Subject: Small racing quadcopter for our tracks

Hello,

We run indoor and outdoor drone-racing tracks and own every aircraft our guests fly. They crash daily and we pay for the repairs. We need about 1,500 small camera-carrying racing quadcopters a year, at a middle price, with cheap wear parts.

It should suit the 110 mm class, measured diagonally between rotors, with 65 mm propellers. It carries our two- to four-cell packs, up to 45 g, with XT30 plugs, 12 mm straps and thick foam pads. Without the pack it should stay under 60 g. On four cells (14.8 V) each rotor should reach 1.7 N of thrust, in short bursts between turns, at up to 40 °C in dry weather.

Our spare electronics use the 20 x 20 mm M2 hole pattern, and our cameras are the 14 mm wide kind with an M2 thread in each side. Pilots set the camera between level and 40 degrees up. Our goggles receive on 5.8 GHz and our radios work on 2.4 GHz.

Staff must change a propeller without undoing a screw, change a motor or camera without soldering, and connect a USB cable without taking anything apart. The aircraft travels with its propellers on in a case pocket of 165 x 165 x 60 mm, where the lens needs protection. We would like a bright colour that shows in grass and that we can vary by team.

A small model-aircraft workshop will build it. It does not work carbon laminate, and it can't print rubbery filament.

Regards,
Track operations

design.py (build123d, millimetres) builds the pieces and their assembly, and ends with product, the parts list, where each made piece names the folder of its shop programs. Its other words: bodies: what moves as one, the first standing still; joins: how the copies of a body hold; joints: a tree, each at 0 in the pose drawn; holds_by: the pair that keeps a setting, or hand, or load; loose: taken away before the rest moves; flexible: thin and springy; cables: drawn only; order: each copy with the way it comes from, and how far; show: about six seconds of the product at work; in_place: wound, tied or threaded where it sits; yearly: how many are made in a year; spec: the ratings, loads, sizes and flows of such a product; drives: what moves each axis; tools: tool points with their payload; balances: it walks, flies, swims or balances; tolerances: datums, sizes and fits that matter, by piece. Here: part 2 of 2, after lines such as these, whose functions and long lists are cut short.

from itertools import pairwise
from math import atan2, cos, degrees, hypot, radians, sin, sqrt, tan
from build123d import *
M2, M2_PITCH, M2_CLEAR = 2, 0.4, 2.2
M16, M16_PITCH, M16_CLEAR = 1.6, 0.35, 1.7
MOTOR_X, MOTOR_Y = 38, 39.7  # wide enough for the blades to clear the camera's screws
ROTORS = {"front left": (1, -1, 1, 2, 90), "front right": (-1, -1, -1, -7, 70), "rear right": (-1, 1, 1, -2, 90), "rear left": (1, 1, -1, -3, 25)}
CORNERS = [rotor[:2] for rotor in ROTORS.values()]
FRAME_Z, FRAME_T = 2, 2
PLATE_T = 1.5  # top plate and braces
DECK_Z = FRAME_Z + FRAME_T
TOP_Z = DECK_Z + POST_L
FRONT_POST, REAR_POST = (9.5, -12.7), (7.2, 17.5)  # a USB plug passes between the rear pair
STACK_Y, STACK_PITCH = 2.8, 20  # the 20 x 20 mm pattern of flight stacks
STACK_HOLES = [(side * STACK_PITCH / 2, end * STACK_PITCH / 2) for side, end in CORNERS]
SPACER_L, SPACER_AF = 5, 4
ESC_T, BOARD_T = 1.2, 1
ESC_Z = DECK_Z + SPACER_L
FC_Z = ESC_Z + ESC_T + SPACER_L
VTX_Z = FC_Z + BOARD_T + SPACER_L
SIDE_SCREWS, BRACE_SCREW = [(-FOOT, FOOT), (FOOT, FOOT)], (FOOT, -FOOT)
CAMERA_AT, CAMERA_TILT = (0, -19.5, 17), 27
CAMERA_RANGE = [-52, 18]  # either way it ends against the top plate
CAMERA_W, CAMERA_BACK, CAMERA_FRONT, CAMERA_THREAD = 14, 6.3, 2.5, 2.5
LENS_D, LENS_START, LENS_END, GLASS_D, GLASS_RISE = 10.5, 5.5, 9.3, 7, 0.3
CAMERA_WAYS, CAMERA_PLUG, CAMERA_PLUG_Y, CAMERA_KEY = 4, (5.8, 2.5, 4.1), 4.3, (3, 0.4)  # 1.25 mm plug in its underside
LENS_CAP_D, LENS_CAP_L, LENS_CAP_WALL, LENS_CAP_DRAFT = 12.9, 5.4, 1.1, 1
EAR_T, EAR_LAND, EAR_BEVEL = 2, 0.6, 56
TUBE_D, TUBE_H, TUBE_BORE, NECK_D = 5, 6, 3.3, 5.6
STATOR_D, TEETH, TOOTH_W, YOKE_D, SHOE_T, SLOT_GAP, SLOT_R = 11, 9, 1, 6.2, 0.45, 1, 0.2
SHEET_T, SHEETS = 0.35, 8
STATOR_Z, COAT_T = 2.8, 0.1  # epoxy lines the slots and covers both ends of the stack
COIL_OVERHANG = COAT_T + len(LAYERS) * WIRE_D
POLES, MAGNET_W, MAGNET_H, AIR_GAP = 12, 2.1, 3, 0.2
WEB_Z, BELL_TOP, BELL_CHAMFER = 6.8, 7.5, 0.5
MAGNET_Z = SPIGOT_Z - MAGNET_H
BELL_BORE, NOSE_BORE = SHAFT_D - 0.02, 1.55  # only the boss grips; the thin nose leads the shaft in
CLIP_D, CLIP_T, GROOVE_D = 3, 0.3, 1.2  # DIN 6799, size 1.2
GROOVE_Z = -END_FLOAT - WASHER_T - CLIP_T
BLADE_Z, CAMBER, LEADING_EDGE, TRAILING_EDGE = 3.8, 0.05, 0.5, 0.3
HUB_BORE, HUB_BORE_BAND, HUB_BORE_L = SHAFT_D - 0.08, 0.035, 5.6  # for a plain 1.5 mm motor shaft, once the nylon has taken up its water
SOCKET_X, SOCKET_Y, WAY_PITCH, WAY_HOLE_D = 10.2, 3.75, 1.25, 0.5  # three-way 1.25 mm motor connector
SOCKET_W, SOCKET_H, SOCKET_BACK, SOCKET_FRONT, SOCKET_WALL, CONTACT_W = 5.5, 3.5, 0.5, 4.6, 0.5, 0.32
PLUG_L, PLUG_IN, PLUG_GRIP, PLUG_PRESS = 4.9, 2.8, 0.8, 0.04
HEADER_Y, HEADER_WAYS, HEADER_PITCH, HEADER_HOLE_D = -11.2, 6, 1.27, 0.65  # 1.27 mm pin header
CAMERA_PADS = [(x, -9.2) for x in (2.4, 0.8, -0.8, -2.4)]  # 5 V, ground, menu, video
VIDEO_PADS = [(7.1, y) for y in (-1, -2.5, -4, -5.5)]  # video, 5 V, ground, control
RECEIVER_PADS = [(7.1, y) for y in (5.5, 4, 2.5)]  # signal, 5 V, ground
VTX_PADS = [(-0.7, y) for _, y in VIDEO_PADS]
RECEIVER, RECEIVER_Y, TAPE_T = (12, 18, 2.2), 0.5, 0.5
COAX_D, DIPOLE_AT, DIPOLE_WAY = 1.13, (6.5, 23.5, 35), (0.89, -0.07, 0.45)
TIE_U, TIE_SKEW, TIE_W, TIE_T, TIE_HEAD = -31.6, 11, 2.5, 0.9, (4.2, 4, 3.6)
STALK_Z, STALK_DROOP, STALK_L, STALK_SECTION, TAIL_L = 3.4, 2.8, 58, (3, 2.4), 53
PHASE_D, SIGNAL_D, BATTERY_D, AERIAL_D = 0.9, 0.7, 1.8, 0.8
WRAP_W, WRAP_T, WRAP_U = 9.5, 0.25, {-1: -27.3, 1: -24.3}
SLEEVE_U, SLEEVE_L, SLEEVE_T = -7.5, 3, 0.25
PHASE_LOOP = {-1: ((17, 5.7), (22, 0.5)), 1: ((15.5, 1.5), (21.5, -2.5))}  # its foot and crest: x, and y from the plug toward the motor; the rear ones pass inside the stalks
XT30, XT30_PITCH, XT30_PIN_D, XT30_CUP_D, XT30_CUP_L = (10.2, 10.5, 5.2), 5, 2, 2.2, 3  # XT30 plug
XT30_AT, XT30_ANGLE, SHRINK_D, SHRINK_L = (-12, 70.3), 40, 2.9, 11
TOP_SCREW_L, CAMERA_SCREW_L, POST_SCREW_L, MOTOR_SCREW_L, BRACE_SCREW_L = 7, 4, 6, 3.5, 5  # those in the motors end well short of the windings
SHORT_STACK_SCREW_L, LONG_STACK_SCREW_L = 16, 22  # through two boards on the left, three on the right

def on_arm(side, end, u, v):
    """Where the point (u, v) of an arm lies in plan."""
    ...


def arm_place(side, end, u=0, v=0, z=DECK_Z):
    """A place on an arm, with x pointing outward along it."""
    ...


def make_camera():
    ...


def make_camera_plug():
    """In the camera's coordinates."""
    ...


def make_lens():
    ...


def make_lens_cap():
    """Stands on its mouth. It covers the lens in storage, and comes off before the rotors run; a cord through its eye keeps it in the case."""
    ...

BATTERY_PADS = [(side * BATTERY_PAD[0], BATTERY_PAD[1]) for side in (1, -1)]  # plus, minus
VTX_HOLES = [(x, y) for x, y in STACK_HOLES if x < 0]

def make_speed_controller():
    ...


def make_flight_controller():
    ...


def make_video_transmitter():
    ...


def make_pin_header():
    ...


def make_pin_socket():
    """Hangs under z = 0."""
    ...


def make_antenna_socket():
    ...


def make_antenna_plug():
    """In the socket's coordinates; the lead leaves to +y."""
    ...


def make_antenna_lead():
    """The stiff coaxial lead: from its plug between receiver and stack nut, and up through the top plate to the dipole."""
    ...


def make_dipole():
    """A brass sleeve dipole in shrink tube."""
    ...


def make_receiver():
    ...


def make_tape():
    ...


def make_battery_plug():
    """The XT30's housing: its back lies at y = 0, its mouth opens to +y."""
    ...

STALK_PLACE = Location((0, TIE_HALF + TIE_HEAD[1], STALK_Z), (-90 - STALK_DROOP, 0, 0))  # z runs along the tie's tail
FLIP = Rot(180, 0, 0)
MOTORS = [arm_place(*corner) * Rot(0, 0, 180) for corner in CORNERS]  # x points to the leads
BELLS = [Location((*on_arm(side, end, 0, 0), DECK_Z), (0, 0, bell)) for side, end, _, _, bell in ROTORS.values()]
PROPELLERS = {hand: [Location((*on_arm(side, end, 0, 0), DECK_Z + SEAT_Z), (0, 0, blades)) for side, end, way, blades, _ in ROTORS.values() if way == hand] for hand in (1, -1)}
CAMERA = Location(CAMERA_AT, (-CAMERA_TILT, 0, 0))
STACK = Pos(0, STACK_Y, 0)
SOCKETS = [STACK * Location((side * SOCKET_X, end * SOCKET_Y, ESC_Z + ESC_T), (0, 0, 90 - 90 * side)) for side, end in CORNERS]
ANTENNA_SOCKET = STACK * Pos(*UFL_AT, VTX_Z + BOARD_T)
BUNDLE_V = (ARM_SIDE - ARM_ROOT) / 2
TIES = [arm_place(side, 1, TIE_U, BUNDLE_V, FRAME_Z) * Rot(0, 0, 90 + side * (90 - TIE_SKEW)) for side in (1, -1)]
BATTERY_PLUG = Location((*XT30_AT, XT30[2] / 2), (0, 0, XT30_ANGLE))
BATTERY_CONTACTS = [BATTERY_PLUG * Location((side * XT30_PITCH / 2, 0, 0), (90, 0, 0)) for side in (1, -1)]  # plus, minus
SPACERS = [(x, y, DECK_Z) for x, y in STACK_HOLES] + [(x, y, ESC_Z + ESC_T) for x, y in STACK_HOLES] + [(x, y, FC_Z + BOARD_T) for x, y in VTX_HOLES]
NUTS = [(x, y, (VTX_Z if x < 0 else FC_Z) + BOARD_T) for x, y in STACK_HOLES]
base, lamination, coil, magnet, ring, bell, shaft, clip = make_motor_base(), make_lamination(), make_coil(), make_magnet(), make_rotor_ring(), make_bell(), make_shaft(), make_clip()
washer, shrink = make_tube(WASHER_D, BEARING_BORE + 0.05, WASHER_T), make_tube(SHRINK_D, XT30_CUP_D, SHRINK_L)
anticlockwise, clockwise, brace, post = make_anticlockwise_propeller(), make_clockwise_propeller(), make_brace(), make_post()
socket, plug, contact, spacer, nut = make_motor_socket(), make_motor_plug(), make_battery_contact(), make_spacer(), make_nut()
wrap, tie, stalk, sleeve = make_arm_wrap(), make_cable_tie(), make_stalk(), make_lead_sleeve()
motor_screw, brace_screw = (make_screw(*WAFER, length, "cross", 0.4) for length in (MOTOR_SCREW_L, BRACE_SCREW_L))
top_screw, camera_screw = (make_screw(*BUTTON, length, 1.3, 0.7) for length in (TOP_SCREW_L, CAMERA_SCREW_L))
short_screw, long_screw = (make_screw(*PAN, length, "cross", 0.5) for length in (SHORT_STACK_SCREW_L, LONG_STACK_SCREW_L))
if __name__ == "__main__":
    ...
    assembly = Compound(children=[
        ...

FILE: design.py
        *[rotor * Location((0, 0, MAGNET_Z), (0, 0, k * 360 / POLES)) * magnet for rotor in BELLS for k in range(POLES)],  # Magnet
        *[rotor * shaft for rotor in BELLS],  # Shaft
        *[rotor * Pos(0, 0, GROOVE_Z + CLIP_T) * washer for rotor in BELLS],  # Shaft washer
        *[rotor * Pos(0, 0, GROOVE_Z) * clip for rotor in BELLS],  # Shaft clip
        *[arm_place(*corner, *screw, FRAME_Z) * FLIP * motor_screw for corner in CORNERS for screw in SIDE_SCREWS],  # Motor screw
        *[arm_place(*corner, *BRACE_SCREW, FRAME_Z - PLATE_T) * FLIP * brace_screw for corner in CORNERS],  # Brace screw
        *[place * anticlockwise for place in PROPELLERS[1]],  # Anticlockwise propeller
        *[place * clockwise for place in PROPELLERS[-1]],  # Clockwise propeller
        *[STACK * Pos(x, y, FRAME_Z) * FLIP * short_screw for x, y in STACK_HOLES if x > 0],  # Short stack screw
        *[STACK * Pos(x, y, FRAME_Z) * FLIP * long_screw for x, y in VTX_HOLES],  # Long stack screw
        *[STACK * Pos(at) * spacer for at in SPACERS],  # Spacer
        *[STACK * Pos(at) * nut for at in NUTS],  # Stack nut
        STACK * Pos(0, 0, ESC_Z) * make_speed_controller(),  # Speed controller-1
        STACK * Pos(0, 0, FC_Z) * make_flight_controller(),  # Flight controller-1
        STACK * Pos(0, 0, VTX_Z) * make_video_transmitter(),  # Video transmitter-1
        STACK * Pos(0, HEADER_Y, ESC_Z + ESC_T) * make_pin_header(),  # Pin header-1
        STACK * Pos(0, HEADER_Y, FC_Z) * make_pin_socket(),  # Pin socket-1
        *[place * socket for place in SOCKETS],  # Motor socket
        *[place * plug for place in SOCKETS],  # Motor plug
        CAMERA * make_camera(),  # Camera-1
        CAMERA * make_lens(),  # Lens-1
        CAMERA * make_camera_plug(),  # Camera plug-1
        CAMERA * Location((0, LENS_CAP_L - LENS_CAP_WALL - LENS_END - GLASS_RISE, 0), (90, 0, 0)) * make_lens_cap(),  # Lens cap-1
        *[CAMERA * Location((side * (CAMERA_W / 2 + EAR_T), 0, 0), (0, side * 90, 0)) * camera_screw for side in (1, -1)],  # Camera screw
        Pos(0, RECEIVER_Y, TOP_Z) * make_tape(),  # Receiver tape-1
        Pos(0, RECEIVER_Y, TOP_Z - TAPE_T) * make_receiver(),  # Receiver-1
        ANTENNA_SOCKET * make_antenna_socket(),  # Antenna socket-1
        ANTENNA_SOCKET * make_antenna_plug(),  # Antenna plug-1
        Pos(0, 0, 0) * make_antenna_lead(),  # Antenna lead-1
        Plane(DIPOLE_AT, z_dir=DIPOLE_WAY).location * make_dipole(),  # Dipole-1
        *[arm_place(*corner, SLEEVE_U) * sleeve for corner in CORNERS],  # Lead sleeve
        *[arm_place(side, end, WRAP_U[end], BUNDLE_V, FRAME_Z) * wrap for side, end in CORNERS],  # Arm wrap
        *[place * tie for place in TIES],  # Cable tie
        *[place * STALK_PLACE * Pos(0, 0, 1) * stalk for place in TIES],  # Antenna stalk
        BATTERY_PLUG * make_battery_plug(),  # Battery plug-1
        *[place * contact for place in BATTERY_CONTACTS],  # Battery contact
        BATTERY_CONTACTS[0] * shrink,  # Plus sleeve-1
        BATTERY_CONTACTS[1] * shrink,  # Minus sleeve-1
    ])


# ---------------------------------------------------------------- product


def copies(name, count, first=1):
    return [f"{name}-{k}" for k in range(first, first + count)]


def share(name, motor, count):
    """The copies of a piece that belong to motor 1, 2, 3 or 4."""
    return copies(name, count, (motor - 1) * count + 1)


def point(place, *at):
    return list((place * Pos(*at)).position)


def way(place, *direction):
    return list((place * Pos(*direction)).position - place.position)


def thread(male, d, pitch, start, end):
    return {"male": male, "d": d, "pitch": pitch, "from": start, "to": end}


def screw(name, d, pitch, length, finish, material="steel"):
    return {"bought": name, "material": material, "finish": finish, "threads": [thread(True, d, pitch, [0, 0, 0], [0, 0, -length])]}


def put(names, direction, travel=30):
    return {"put": [names] if isinstance(names, str) else names, "from": list(direction), "travel": travel}


def cable(d, finish, stations):
    """Stations are (point, direction) on the frame, or (point, direction, body)."""
    return {"d": d, "finish": finish, "through": [[body[0] if body else "frame", list(at), list(heading)] for at, heading, *body in stations]}


def phase_wire(side, end, lane):
    """One of a motor's three wires: along the arm, round a loop beside the stack and into the plug."""
    inward, v = (-MOTOR_X, -end * MOTOR_Y, 0), BUNDLE_V + lane * PHASE_D
    flat, plug_y, plug_z = DECK_Z + PHASE_D / 2 + 0.05, STACK_Y + end * SOCKET_Y, ESC_Z + ESC_T + SOCKET_H / 2
    plug_x, wire_y, gap = SOCKET_X + SOCKET_FRONT - PLUG_IN + PLUG_L, plug_y + end * lane * WAY_PITCH, lane * PHASE_D
    (foot_x, foot_y), (crest_x, crest_y) = PHASE_LOOP[end]
    stations = [((*on_arm(1, end, -3.5, lane * PHASE_D), DECK_Z + STATOR_Z - COIL_OVERHANG - PHASE_D / 2), (*inward[:2], -18)),
                ((*on_arm(1, end, SLEEVE_U + SLEEVE_L / 2, lane * PHASE_D), flat + SLEEVE_T), inward),
                ((*on_arm(1, end, SLEEVE_U - SLEEVE_L / 2, lane * PHASE_D), flat + SLEEVE_T), inward),
                ((*on_arm(1, end, WRAP_U[end] + WRAP_W, v), flat), inward),
                ((*on_arm(1, end, TIE_U - 1.2, v), flat), inward),
                ((14 + gap, end * 12.5, flat), (0.2, -end, 0)),
                ((foot_x + 0.7 * gap, plug_y + end * (foot_y + 0.7 * gap), flat + 0.2), (0.75, -end * 0.65, 0.1)),
                ((crest_x, wire_y + end * crest_y, 8.4), (0.1, 0.3, 1)),
                ((plug_x + 1.6, wire_y, plug_z), (-1, 0, 0)),
                ((plug_x - PLUG_GRIP, wire_y, plug_z), (-1, 0, 0))]
    return cable(PHASE_D, "black silicone", [((side * x, y, z), (side * dx, dy, dz)) for (x, y, z), (dx, dy, dz) in stations])


def battery_wire(pole, finish):
    (x, y), contact = BATTERY_PADS[pole], BATTERY_CONTACTS[pole]
    shift, inward = x / 2, way(contact, 0, 0, -1)
    return cable(BATTERY_D, finish, [((x, y + STACK_Y, ESC_Z + ESC_T + BATTERY_D / 2), (0, 1, 0)), ((0.9 * x, 22, 10.6 - shift / 2), (0.05, 1, -0.1)),
                                     ((2.8 + shift, 38, 9 - shift), (0.25, 1, -0.08)), ((2.6 + 1.2 * shift, 53, 6), (-0.3, 1, -0.3)),
                                     (point(contact, 0, 0, SHRINK_L), inward), (point(contact, 0, 0, XT30_CUP_L), inward)])


FC_PAD_Z = FC_Z + BOARD_T + SIGNAL_D / 2


def camera_way(lane):
    """The last station of a wire that ends in the camera's plug."""
    return point(CAMERA, ((CAMERA_WAYS - 1) / 2 - lane) * WAY_PITCH, CAMERA_PLUG_Y, -CAMERA_W / 2), way(CAMERA, 0, 0, 1), "camera"


def camera_wire(pad, finish, lane):
    """Down between stack and camera, and round a spare loop under it."""
    x, y = CAMERA_PADS[pad]
    loop, z = 3.2 + 0.4 * lane, DECK_Z + 0.6 + 0.8 * lane
    return cable(SIGNAL_D, finish, [((x, y + STACK_Y, FC_PAD_Z), (0, -1, 0.5)), ((x, -8.9, 17.2), (0, -1, 0)), ((x, -11.3, 14.4), (0, -0.1, -1)),
                                    ((x / 2 - 2.5, -12.6, 8.4), (-0.3, -0.45, -1)), ((-loop - 0.8, -19, z), (-0.1, -1, 0)), ((0, -21 - loop, z + 0.3), (1, 0, 0.1)),
                                    ((loop, -22.5, z + 0.2), (-0.3, 1, 0)), camera_way(lane)])


def video_wire():
    """Its spare length lies on top of the camera."""
    x, y = CAMERA_PADS[3]
    return cable(SIGNAL_D, "yellow silicone", [((x, y + STACK_Y, FC_PAD_Z), (0, -0.5, 1)), ((1.6, -8.4, 20), (0.5, -0.3, 1)), ((3, -12, 24), (0.1, -1, 0.35)), ((3, -17, 25.2), (0, -1, 0)),
                                               ((0, -20, 25.3), (-1, 0, 0)), (point(CAMERA, -4, 1.5, CAMERA_W / 2 + SIGNAL_D), way(CAMERA, 0, 1, 0), "camera"),
                                               (point(CAMERA, -4.5, CAMERA_BACK + SIGNAL_D, CAMERA_W / 2 + SIGNAL_D / 2), way(CAMERA, 0, 1, -1), "camera"),
                                               (point(CAMERA, -4.5, CAMERA_BACK + 1.2, -CAMERA_W / 2), way(CAMERA, 0.1, -0.1, -1), "camera"),
                                               (point(CAMERA, -3.2, CAMERA_BACK - 0.4, -CAMERA_W / 2 - 2.6), way(CAMERA, 0.7, -1, 0), "camera"), camera_way(3)])


def transmitter_wire(pad, finish):
    """Its bow lets the transmitter lift off its screws."""
    (x, y), (to_x, _) = VIDEO_PADS[pad], VTX_PADS[pad]
    y += STACK_Y
    return cable(SIGNAL_D, finish, [((x, y, FC_PAD_Z), (0.1, 0, 1)), ((5.2, y, 22), (-1, 0, 0)), ((1.8, y, 20.3), (-1, 0, -0.2)), ((to_x, y, VTX_Z - SIGNAL_D / 2), (-1, 0, 0.3))])


def receiver_wire(pad, finish):
    """Its loop lets the top plate fold back."""
    x, y = RECEIVER_PADS[pad]
    y, lane, z = y + STACK_Y, 9.7 - 0.8 * pad, TOP_Z - TAPE_T - RECEIVER[2] / 2
    return cable(SIGNAL_D, finish, [((x, y, FC_PAD_Z), (0.6, -0.3, 1)), ((lane, y - 4, 19.2), (0, -1, 0.2)), ((lane, 0, 21.8), (0, 0, 1)),
                                    ((lane, y - 3, z), (-0.1, 1, 0.1)), ((RECEIVER[0] / 2, y, z), (-1, 0.4, 0))])


def aerial(side):
    """One of the receiver's antennas: down behind a rear post, clear of the USB socket and the blades, and out along its stalk."""
    stalk, lane, z = TIES[side < 0] * STALK_PLACE, -(TIE_T + AERIAL_D) / 2, TOP_Z - TAPE_T - AERIAL_D / 2
    along, x, y = way(stalk, 0, 0, 1), side * REAR_POST[0], REAR_POST[1] + 2.6
    return cable(AERIAL_D, "black plastic", [((side * 4.5, RECEIVER_Y + RECEIVER[1] / 2, z), (0, 1, 0)), ((side * 4.7, REAR_POST[1], z), (0, 1, -0.1)),
                                             ((x, y, 21), (0, 0, -1)), ((x, y, 13), (0, 0, -1)), ((side * 13.5, 19, 7.6), (side, -0.5, -0.3)),
                                             (point(stalk, 0, lane - 0.8, -2), along), (point(stalk, 0, lane, 2), along), (point(stalk, 0, lane, TAIL_L), along)])


def motor_steps(n):
    """Motor n is built on the bench. The sheets are bonded on a keyed mandrel, coated and wound; the finished rotor is balanced to G6.3 with putty under its web."""
    lower, upper = ([f"Bearing {ring} ring-{2 * n - k}" for ring in ("outer", "inner")] for k in (1, 0))
    first, *sheets = share("Lamination", n, SHEETS)
    stator = [{"put": [first]}, *[put(sheet, ABOVE, 8) for sheet in sheets], {"put": [f"Stator coat-{n}"], "in_place": "poured"},
              *[{"put": [coil], "in_place": "wound"} for coil in share("Coil", n, TEETH)]]
    rotor = [{"put": [f"Bell-{n}"]}, put(f"Rotor ring-{n}", BELOW, 8), put(share("Magnet", n, POLES), BELOW, 8), put(f"Shaft-{n}", BELOW, 16)]
    return [{"group": f"stator {n}", "steps": stator}, {"group": f"rotor {n}", "steps": rotor},
            {"group": f"motor {n}", "steps": [{"put": [f"Motor base-{n}"]}, put(lower, BELOW, 6), put(upper, ABOVE, 6), put(f"@stator {n}", ABOVE, 8), put(f"@rotor {n}", ABOVE, 12),
                                              put(f"Shaft washer-{n}", BELOW, 4), put(f"Shaft clip-{n}", way(BELLS[n - 1], -1, 0, 0), 8)]}]


ABOVE, BELOW, NUMBERS = (0, 0, 1), (0, 0, -1), (1, 2, 3, 4)
PROPELLER_COPIES = [f"{'Anticlockwise' if hand > 0 else 'Clockwise'} propeller-{k // 2 + 1}" for k, (_, _, hand, _, _) in enumerate(ROTORS.values())]
SPINS = {f"{name} rotor": hand for name, (_, _, hand, _, _) in ROTORS.items()}
FRAME_ALLOY = {"material": "aluminium 7075-T6", "finish": "#242426 anodised aluminium"}
LAMINATE = {"material": "phenolic laminate", "finish": "#242426 plastic"}  # as light as carbon, for the plate next to the antennas
RED_PRINT = {"material": "PETG", "finish": "#e0261c plastic"}
SMOKED = {"material": "PA6", "finish": "#5a2c18 clear plastic"}
BEARING = {"bought": "ball bearing 681X-ZZ, 1.5 x 4 x 2", "material": "bearing steel", "finish": "steel"}
NANO_CAMERA = {"bought": "nano FPV camera 14 x 14, 700 TVL, 2.1 mm M8 lens, brass side inserts, 5 V 0.55 W", "material": "ABS", "finish": "black plastic"}
ANTENNA = {"bought": "5.8 GHz sleeve dipole antenna, 3 dBi, with coaxial lead and U.FL plug"}
XT30_PLUG = {"bought": "battery plug XT30, male, 30 A"}
NYLON = {"material": "nylon", "finish": "black plastic"}
SHRINK_TUBE = {"material": "polyolefin rubber", "finish": "#2c2c2e plastic"}

product = {
    "name": "FPV racing quadcopter",
    "yearly": 1500,
    "balances": True,
    "pieces": {
        "Frame plate": {"folder": "frame_plate", **FRAME_ALLOY},
        "Brace": {"folder": "brace", **FRAME_ALLOY},
        "Top plate": {"folder": "top_plate", **LAMINATE},
        "Cap": {"folder": "cap", **RED_PRINT},
        "Left cheek": {"folder": "left_cheek", **RED_PRINT},
        "Right cheek": {"folder": "right_cheek", **RED_PRINT},
        "Post": {"folder": "post", "material": "aluminium 6061-T6", "finish": "#7a2a8c anodised aluminium"},
        "Motor base": {"folder": "motor_base", "material": "aluminium 7075-T6", "finish": "#e0601c anodised aluminium"},
        "Lamination": {"folder": "lamination", "material": "electrical steel M270-35A", "finish": "#2e3230 paint"},
        "Bell": {"folder": "bell", "material": "aluminium 7075-T6", "finish": "#55575b anodised aluminium"},
        "Rotor ring": {"folder": "rotor_ring", "material": "free-cutting steel 11SMnPb30", "finish": "blackened steel"},
        "Shaft": {"folder": "shaft", "material": "stainless steel 420", "finish": "stainless steel"},
        "Anticlockwise propeller": {"folder": "anticlockwise_propeller", **SMOKED},
        "Clockwise propeller": {"folder": "clockwise_propeller", **SMOKED},
        "Lens cap": {"folder": "lens_cap", "material": "TPE", "finish": "#2a2a2c plastic"},
        "Speed controller": {"folder": "speed_controller", "material": "FR4", "finish": "black plastic"},
        "Flight controller": {"folder": "flight_controller", "material": "FR4", "finish": "black plastic"},
        "Video transmitter": {"folder": "video_transmitter", "material": "FR4", "finish": "black plastic"},
        "Stator coat": {"bought": "insulating epoxy resin, class H, fused on 0.1 thick", "material": "epoxy", "finish": "#2f5a40 paint", "grams": 0.03},
        "Coil": {"bought": "enamelled copper wire 0.18, class 220, wound as a stator coil of 16 turns", "material": "copper", "finish": "copper", "grams": 0.04},
        "Magnet": {"bought": "neodymium arc magnet N52SH, 2.1 x 3 x 0.48", "material": "neodymium", "finish": "nickel", "grams": 0.023},
        "Bearing outer ring": {**BEARING, "grams": 0.1},
        "Bearing inner ring": {**BEARING, "grams": 0.04},
        "Shaft washer": {"bought": "shim washer 1.5 x 2.2 x 0.3", "material": "brass", "finish": "brass"},
        "Shaft clip": {"bought": "E-clip DIN 6799, size 1.2", "material": "spring steel", "finish": "steel", "flexible": True},
        "Centre insert": {"bought": "knurled press nut M1.6 with flange, for a 2.5 mm hole", "material": "brass", "finish": "brass"},
        "Motor screw": screw("wafer head screw M1.6 x 3.5, cross recess, with thread-locking patch", M16, M16_PITCH, MOTOR_SCREW_L, "nickel"),
        "Brace screw": screw("wafer head screw M1.6 x 5, cross recess, with thread-locking patch", M16, M16_PITCH, BRACE_SCREW_L, "nickel"),
        "Post screw": screw("socket head cap screw M2 x 6, grade 10.9, with thread-locking patch", M2, M2_PITCH, POST_SCREW_L, "blackened steel"),
        # Top and camera screws touch PETG and ABS, which adhesives crack: they hold by the friction of a dry nylon patch, and can be set again
        "Top screw": screw("button head socket screw M2 x 7, grade 10.9, with nylon patch", M2, M2_PITCH, TOP_SCREW_L, "blackened steel"),
        "Camera screw": screw("button head socket screw M2 x 4, grade 10.9, with nylon patch", M2, M2_PITCH, CAMERA_SCREW_L, "blackened steel"),
        "Short stack screw": screw("pan head screw M2 x 16, cross recess", M2, M2_PITCH, SHORT_STACK_SCREW_L, "blackened steel"),
        "Long stack screw": screw("pan head screw M2 x 22, cross recess", M2, M2_PITCH, LONG_STACK_SCREW_L, "blackened steel"),
        "Spacer": {"bought": "nylon hexagon standoff M2 x 5, female", **NYLON, "grams": 0.06, "threads": [thread(False, M2, M2_PITCH, [0, 0, 0], [0, 0, SPACER_L])]},
        "Stack nut": {"bought": "nylon hexagon nut M2", **NYLON, "grams": 0.02, "threads": [thread(False, M2, M2_PITCH, [0, 0, 0], [0, 0, 0.8 * M2])]},
        "Pin header": {"bought": "pin header 1 x 6, 1.27 mm pitch", **NYLON, "grams": 0.08},
        "Pin socket": {"bought": "pin socket 1 x 6, 1.27 mm pitch", **NYLON, "grams": 0.12},
        "Motor socket": {"bought": "wire-to-board socket, 3 ways, 1.25 mm pitch, angled", "material": "nylon", "finish": "#ece6da plastic", "grams": 0.1},
        "Motor plug": {"bought": "crimp plug, 3 ways, 1.25 mm pitch", "material": "nylon", "finish": "white plastic", "grams": 0.08},
        "Camera": {**NANO_CAMERA, "grams": 1.9,
                   "threads": [thread(False, M2, M2_PITCH, [side * CAMERA_W / 2, 0, 0], [side * (CAMERA_W / 2 - CAMERA_THREAD), 0, 0]) for side in (1, -1)]},
        "Camera plug": {"bought": "crimp plug, 4 ways, 1.25 mm pitch", "material": "nylon", "finish": "white plastic", "grams": 0.08},
        "Lens": {**NANO_CAMERA, "grams": 1.3},
        "Receiver": {"bought": "2.4 GHz radio receiver, SBUS, two antennas, 5 V 0.15 W, sleeved", "material": "FR4", "finish": "#55604f plastic", "grams": 1.4},
        "Receiver tape": {"bought": "double-sided foam tape 10 x 14 x 0.5", "material": "foam", "finish": "dark grey plastic", "grams": 0.03},
        "Antenna socket": {"bought": "U.FL coaxial socket, surface mount", "material": "brass", "finish": "gold", "grams": 0.02},
        "Antenna plug": {**ANTENNA, "material": "brass", "finish": "gold", "grams": 0.05},
        "Antenna lead": {**ANTENNA, "material": "copper", "finish": "black plastic", "grams": 0.08, "flexible": True},
        "Dipole": {**ANTENNA, "material": "brass", "finish": "#353537 plastic", "grams": 0.8},
        "Lead sleeve": {"bought": "heat-shrink tube 2.4 x 3", **SHRINK_TUBE, "grams": 0.01},
        "Arm wrap": {"bought": "cloth tape 9.5 wide", "material": "fabric", "finish": "#222224 fabric", "grams": 0.06},
        "Cable tie": {"bought": "cable tie 2.5 x 100, nylon, 80 N", **NYLON, "grams": 0.25, "flexible": True},
        "Antenna stalk": {"bought": "heat-shrink tube 3 x 54", **SHRINK_TUBE, "grams": 0.2},
        "Battery plug": {**XT30_PLUG, "material": "nylon", "finish": "#f2c230 plastic", "grams": 0.4},
        "Battery contact": {**XT30_PLUG, "material": "brass", "finish": "gold", "grams": 0.25},
        "Plus sleeve": {"bought": "heat-shrink tube 3.5 x 11, red", **SHRINK_TUBE, "finish": "#d8343a plastic", "grams": 0.04},
        "Minus sleeve": {"bought": "heat-shrink tube 3.5 x 11, black", **SHRINK_TUBE, "grams": 0.04},
    },
    "bodies": {
        "frame": ["Frame plate-1"],
        **{rotor: [f"Bell-{n}", f"Rotor ring-{n}", *share("Magnet", n, POLES), f"Shaft-{n}", f"Shaft washer-{n}", f"Shaft clip-{n}", *share("Bearing inner ring", n, 2), PROPELLER_COPIES[n - 1]]
           for n, rotor in zip(NUMBERS, SPINS)},
        "camera": ["Camera-1", "Lens-1", "Camera plug-1", *copies("Camera screw", 2)],
        "lens cap": ["Lens cap-1"],
    },
    "joins": [
        ["Centre insert-1", "Frame plate-1", "press"],
        *[[sheet, f"Motor base-{n}", "glue"] for n in NUMBERS for sheet in share("Lamination", n, SHEETS)],
        *[[*pair, "glue"] for n in NUMBERS for pair in pairwise([*share("Lamination", n, SHEETS), f"Stator coat-{n}"])],
        *[[coil, f"Stator coat-{n}", "tie"] for n in NUMBERS for coil in share("Coil", n, TEETH)],
        *[[ring, f"Motor base-{n}", "press"] for n in NUMBERS for ring in share("Bearing outer ring", n, 2)],
        *[[f"Bell-{n}", f"Rotor ring-{n}", "press"] for n in NUMBERS],
        # The magnets' epoxy also fills the bell's pockets, and so locks the ring to the bell
        *[[magnet, f"{seat}-{n}", "glue"] for n in NUMBERS for magnet in share("Magnet", n, POLES) for seat in ("Rotor ring", "Bell")],
        *[[f"Shaft-{n}", piece, "press"] for n in NUMBERS for piece in (f"Bell-{n}", PROPELLER_COPIES[n - 1])],
        *[[f"Shaft clip-{n}", f"Shaft-{n}", "snap"] for n in NUMBERS],
        *[[piece, "Speed controller-1", "solder"] for piece in (*copies("Motor socket", 4), "Pin header-1")],
        *[[f"Motor plug-{n}", f"Motor socket-{n}", "press"] for n in NUMBERS],  # held by its contacts and a friction latch
        ["Camera plug-1", "Camera-1", "press"],
        ["Pin socket-1", "Flight controller-1", "solder"],
        ["Antenna socket-1", "Video transmitter-1", "solder"],
        ["Antenna plug-1", "Antenna socket-1", "press"],  # it clicks over a small bead
        *[["Receiver tape-1", piece, "glue"] for piece in ("Top plate-1", "Receiver-1")],
        *[[wrap, "Frame plate-1", "glue"] for wrap in copies("Arm wrap", 4)],
        *[[tie, "Frame plate-1", "tie"] for tie in copies("Cable tie", 2)],
        # Stalks and sleeves are shrunk on by heat
        *[[f"Antenna stalk-{n}", f"Cable tie-{n}", "crimp"] for n in (1, 2)],
        ["Plus sleeve-1", "Battery contact-1", "crimp"],
        ["Minus sleeve-1", "Battery contact-2", "crimp"],
    ],
    "tolerances": {
        "Bell": {"features": [{"at": [0, 0, BELL_TOP], "d": BELL_BORE, "size": "H7"}]},
        **{f"{hand} propeller": {"features": [{"at": [0, 0, BLADE_Z], "d": HUB_BORE, "size": [-HUB_BORE_BAND, HUB_BORE_BAND]}]} for hand in ("Anticlockwise", "Clockwise")},
    },
    "joints": [
        *[{"name": rotor, "type": "hinge", "on": "frame", "moves": rotor, "at": point(motor, 0, 0, TUBE_H / 2), "axis": [0, 0, 1]} for rotor, motor in zip(SPINS, MOTORS)],
        {"name": "camera tilt", "type": "hinge", "on": "frame", "moves": "camera", "at": list(CAMERA_AT), "axis": [-1, 0, 0], "range": CAMERA_RANGE,
         "holds_by": ["Camera-1", "Left cheek-1"]},
        {"name": "lens cap", "type": "slide", "on": "camera", "moves": "lens cap", "at": list(CAMERA_AT), "axis": way(CAMERA, 0, -1, 0), "range": [0, 10], "loose": True},
    ],
    # 8000 rpm/V gives 1.2 mN m an ampere. Rated: 6.7 A, 46,000 rpm, about 1.2 N of thrust. Peak: 10 A, 1.7 N, 55,000 rpm, which takes 11.4 V with the loop's 0.27 ohm and its inductance.
    "drives": [{"joint": rotor, "by": [share("Coil", n, TEETH)[0], share("Magnet", n, POLES)[0]], "rated": 0.008, "peak": 0.012, "speed": 330000, "brake": False} for n, rotor in zip(NUMBERS, SPINS)],
    "tools": [{"on": "Frame plate-1", "at": [0, 0, FRAME_Z], "payload_kg": 0.045}],  # the battery, strapped underneath
    # Battery rail: XT30 (30 A, 40 A in a burst), 2 to 4 cells (7.4 to 16.8 V); red and black lead to the speed controller. 27 A at rated torque, 40 A at peak.
    # Like all racing aircraft it has no fuse. 200 uF of polymer capacitors damp the rail.
    #   Each motor: its own 15 A channel (a processor, a gate driver, six 30 A transistors), three phase wires and a keyed plug; no encoder, the idle phase is sensed.
    #   There is no shunt: a channel limits its duty at low speed, and switches off when a blocked rotor gives no zero crossing.
    #   When hot, a channel lowers its power but keeps running.
    #   Those 1.25 mm plugs run far above their catalogue current, in the propellers' wash.
    #   The pin header takes this rail up to the flight controller, and four throttle signals down.
    # 5 V rail: step-down converter on the flight controller, 2 A. Camera 0.11 A (four wires), video transmitter 0.32 A (four wires), receiver 0.03 A (three wires).
    # 3.3 V rails: a regulator each on the speed controller, on the flight controller, which carries the gyroscope, and on the transmitter.
    # Stop: the radio's disarm switch or a lost signal stops all four channels; pulling the XT30 isolates the aircraft.
    "cables": [
        *[phase_wire(side, end, lane) for side, end in CORNERS for lane in (-1, 0, 1)],
        battery_wire(0, "red silicone"), battery_wire(1, "black silicone"),
        *[camera_wire(pad, "white silicone", 2 - pad) for pad in range(3)], video_wire(),
        *[transmitter_wire(pad, f"{colour} silicone") for pad, colour in enumerate(("yellow", "red", "black", "white"))],
        *[receiver_wire(pad, f"{colour} silicone") for pad, colour in enumerate(("yellow", "red", "black"))],
        aerial(1), aerial(-1),
    ],
    "order": [
        *[step for n in NUMBERS for step in motor_steps(n)],
        {"group": "speed controller", "steps": [{"put": ["Speed controller-1"]}, put([*copies("Motor socket", 4), "Pin header-1"], ABOVE, 8)]},
        # The leads of camera, transmitter and receiver are soldered to their pads on the bench, while the boards lie side by side
        {"group": "flight controller", "steps": [{"put": ["Flight controller-1"]}, put("Pin socket-1", BELOW, 8)]},
        {"group": "transmitter", "steps": [{"put": ["Video transmitter-1"]}, put("Antenna socket-1", ABOVE, 8)]},
        {"group": "top plate", "steps": [{"put": ["Top plate-1"]}, put("Receiver tape-1", BELOW, 8), put("Receiver-1", BELOW, 8)]},
        {"group": "camera", "steps": [{"put": ["Camera-1", "Lens-1"]}, put("Camera plug-1", way(CAMERA, 0, 0, -1), 8)]},
        {"put": ["Frame plate-1"]},
        put("Centre insert-1", ABOVE, 8),
        *[put(f"@motor {n}", ABOVE, 20) for n in NUMBERS],
        put(copies("Motor screw", 8), BELOW, 8), put(copies("Brace", 2), BELOW, 8), put(copies("Brace screw", 4), BELOW, 8),
        put([*copies("Short stack screw", 2), *copies("Long stack screw", 2)], BELOW, 25), put(copies("Spacer", 4), ABOVE, 22),
        put("@speed controller", ABOVE, 20), put(copies("Spacer", 4, 5), ABOVE, 16),
        put("@flight controller", ABOVE, 15), put(["Stack nut-1", "Stack nut-4", *copies("Spacer", 2, 9)], ABOVE, 12),
        put("@transmitter", ABOVE, 12), put(copies("Stack nut", 2, 2), ABOVE, 8),
        {"put": copies("Lead sleeve", 4), "in_place": "threaded"},  # they go onto the wires before the plugs are crimped
        *[put(f"Motor plug-{n}", (side, 0, 0), 8) for n, (side, _) in zip(NUMBERS, CORNERS)],
        {"put": copies("Arm wrap", 4), "in_place": "wound"},
        {"put": copies("Cable tie", 2), "in_place": "tied"},
        put(copies("Post", 4), ABOVE), put(copies("Post screw", 4), BELOW, 10), put(["Left cheek-1", "Right cheek-1"], ABOVE),
        put("@camera", way(CAMERA, 0, -1, 0), 25), put("Camera screw-1", (1, 0, 0), 8), put("Camera screw-2", (-1, 0, 0), 8),
        put("@top plate", ABOVE, 15), put("Cap-1", ABOVE, 15), put(copies("Top screw", 4), ABOVE, 12),
        # The antenna is one piece: its plug, 2 mm thick, goes down through the 2.6 mm slot, forward under the plate, and is pressed on from above
        {"put": ["Antenna lead-1"], "in_place": "threaded"}, put("Antenna plug-1", ABOVE, 15), put("Dipole-1", DIPOLE_WAY, 10),
        # The receiver's antennas are laid along the ties' tails before the stalks go on; unscrewed, the top plate folds back over them
        *[put(f"Antenna stalk-{n}", way(tie * STALK_PLACE, 0, 0, 1), STALK_L) for n, tie in zip((1, 2), TIES)],

        put(["Battery plug-1", *copies("Battery contact", 2)], ABOVE, 15), put(["Plus sleeve-1", "Minus sleeve-1"], way(BATTERY_PLUG, 0, -1, 0), 6),
        # A pin through the arm's hole backs each shaft while its propeller is pressed on, which spares the bearings
        put(PROPELLER_COPIES, ABOVE, 10),
        put("Lens cap-1", way(CAMERA, 0, -1, 0), 10),
    ],
    "show": [
        {"move": {"camera tilt": -20}, "seconds": 0.6},
        {"move": {"camera tilt": 8}, "seconds": 0.6},
        {"move": {"lens cap": 10}, "seconds": 0.7},
        {"move": {rotor: 360 * hand for rotor, hand in SPINS.items()}, "seconds": 1},
        {"move": {rotor: 4320 * hand for rotor, hand in SPINS.items()}, "seconds": 3.3, "steady": True},
    ],
    "spec": {"grams": 47, "volts": 14.8, "mates": [["Frame plate-1", "holes 20"]],
             "loads": [{"on": f"Motor base-{n}", "newtons": 1.7, "way": list(ABOVE)} for n in (1, 4)]},  # full thrust on a front and a rear arm
}
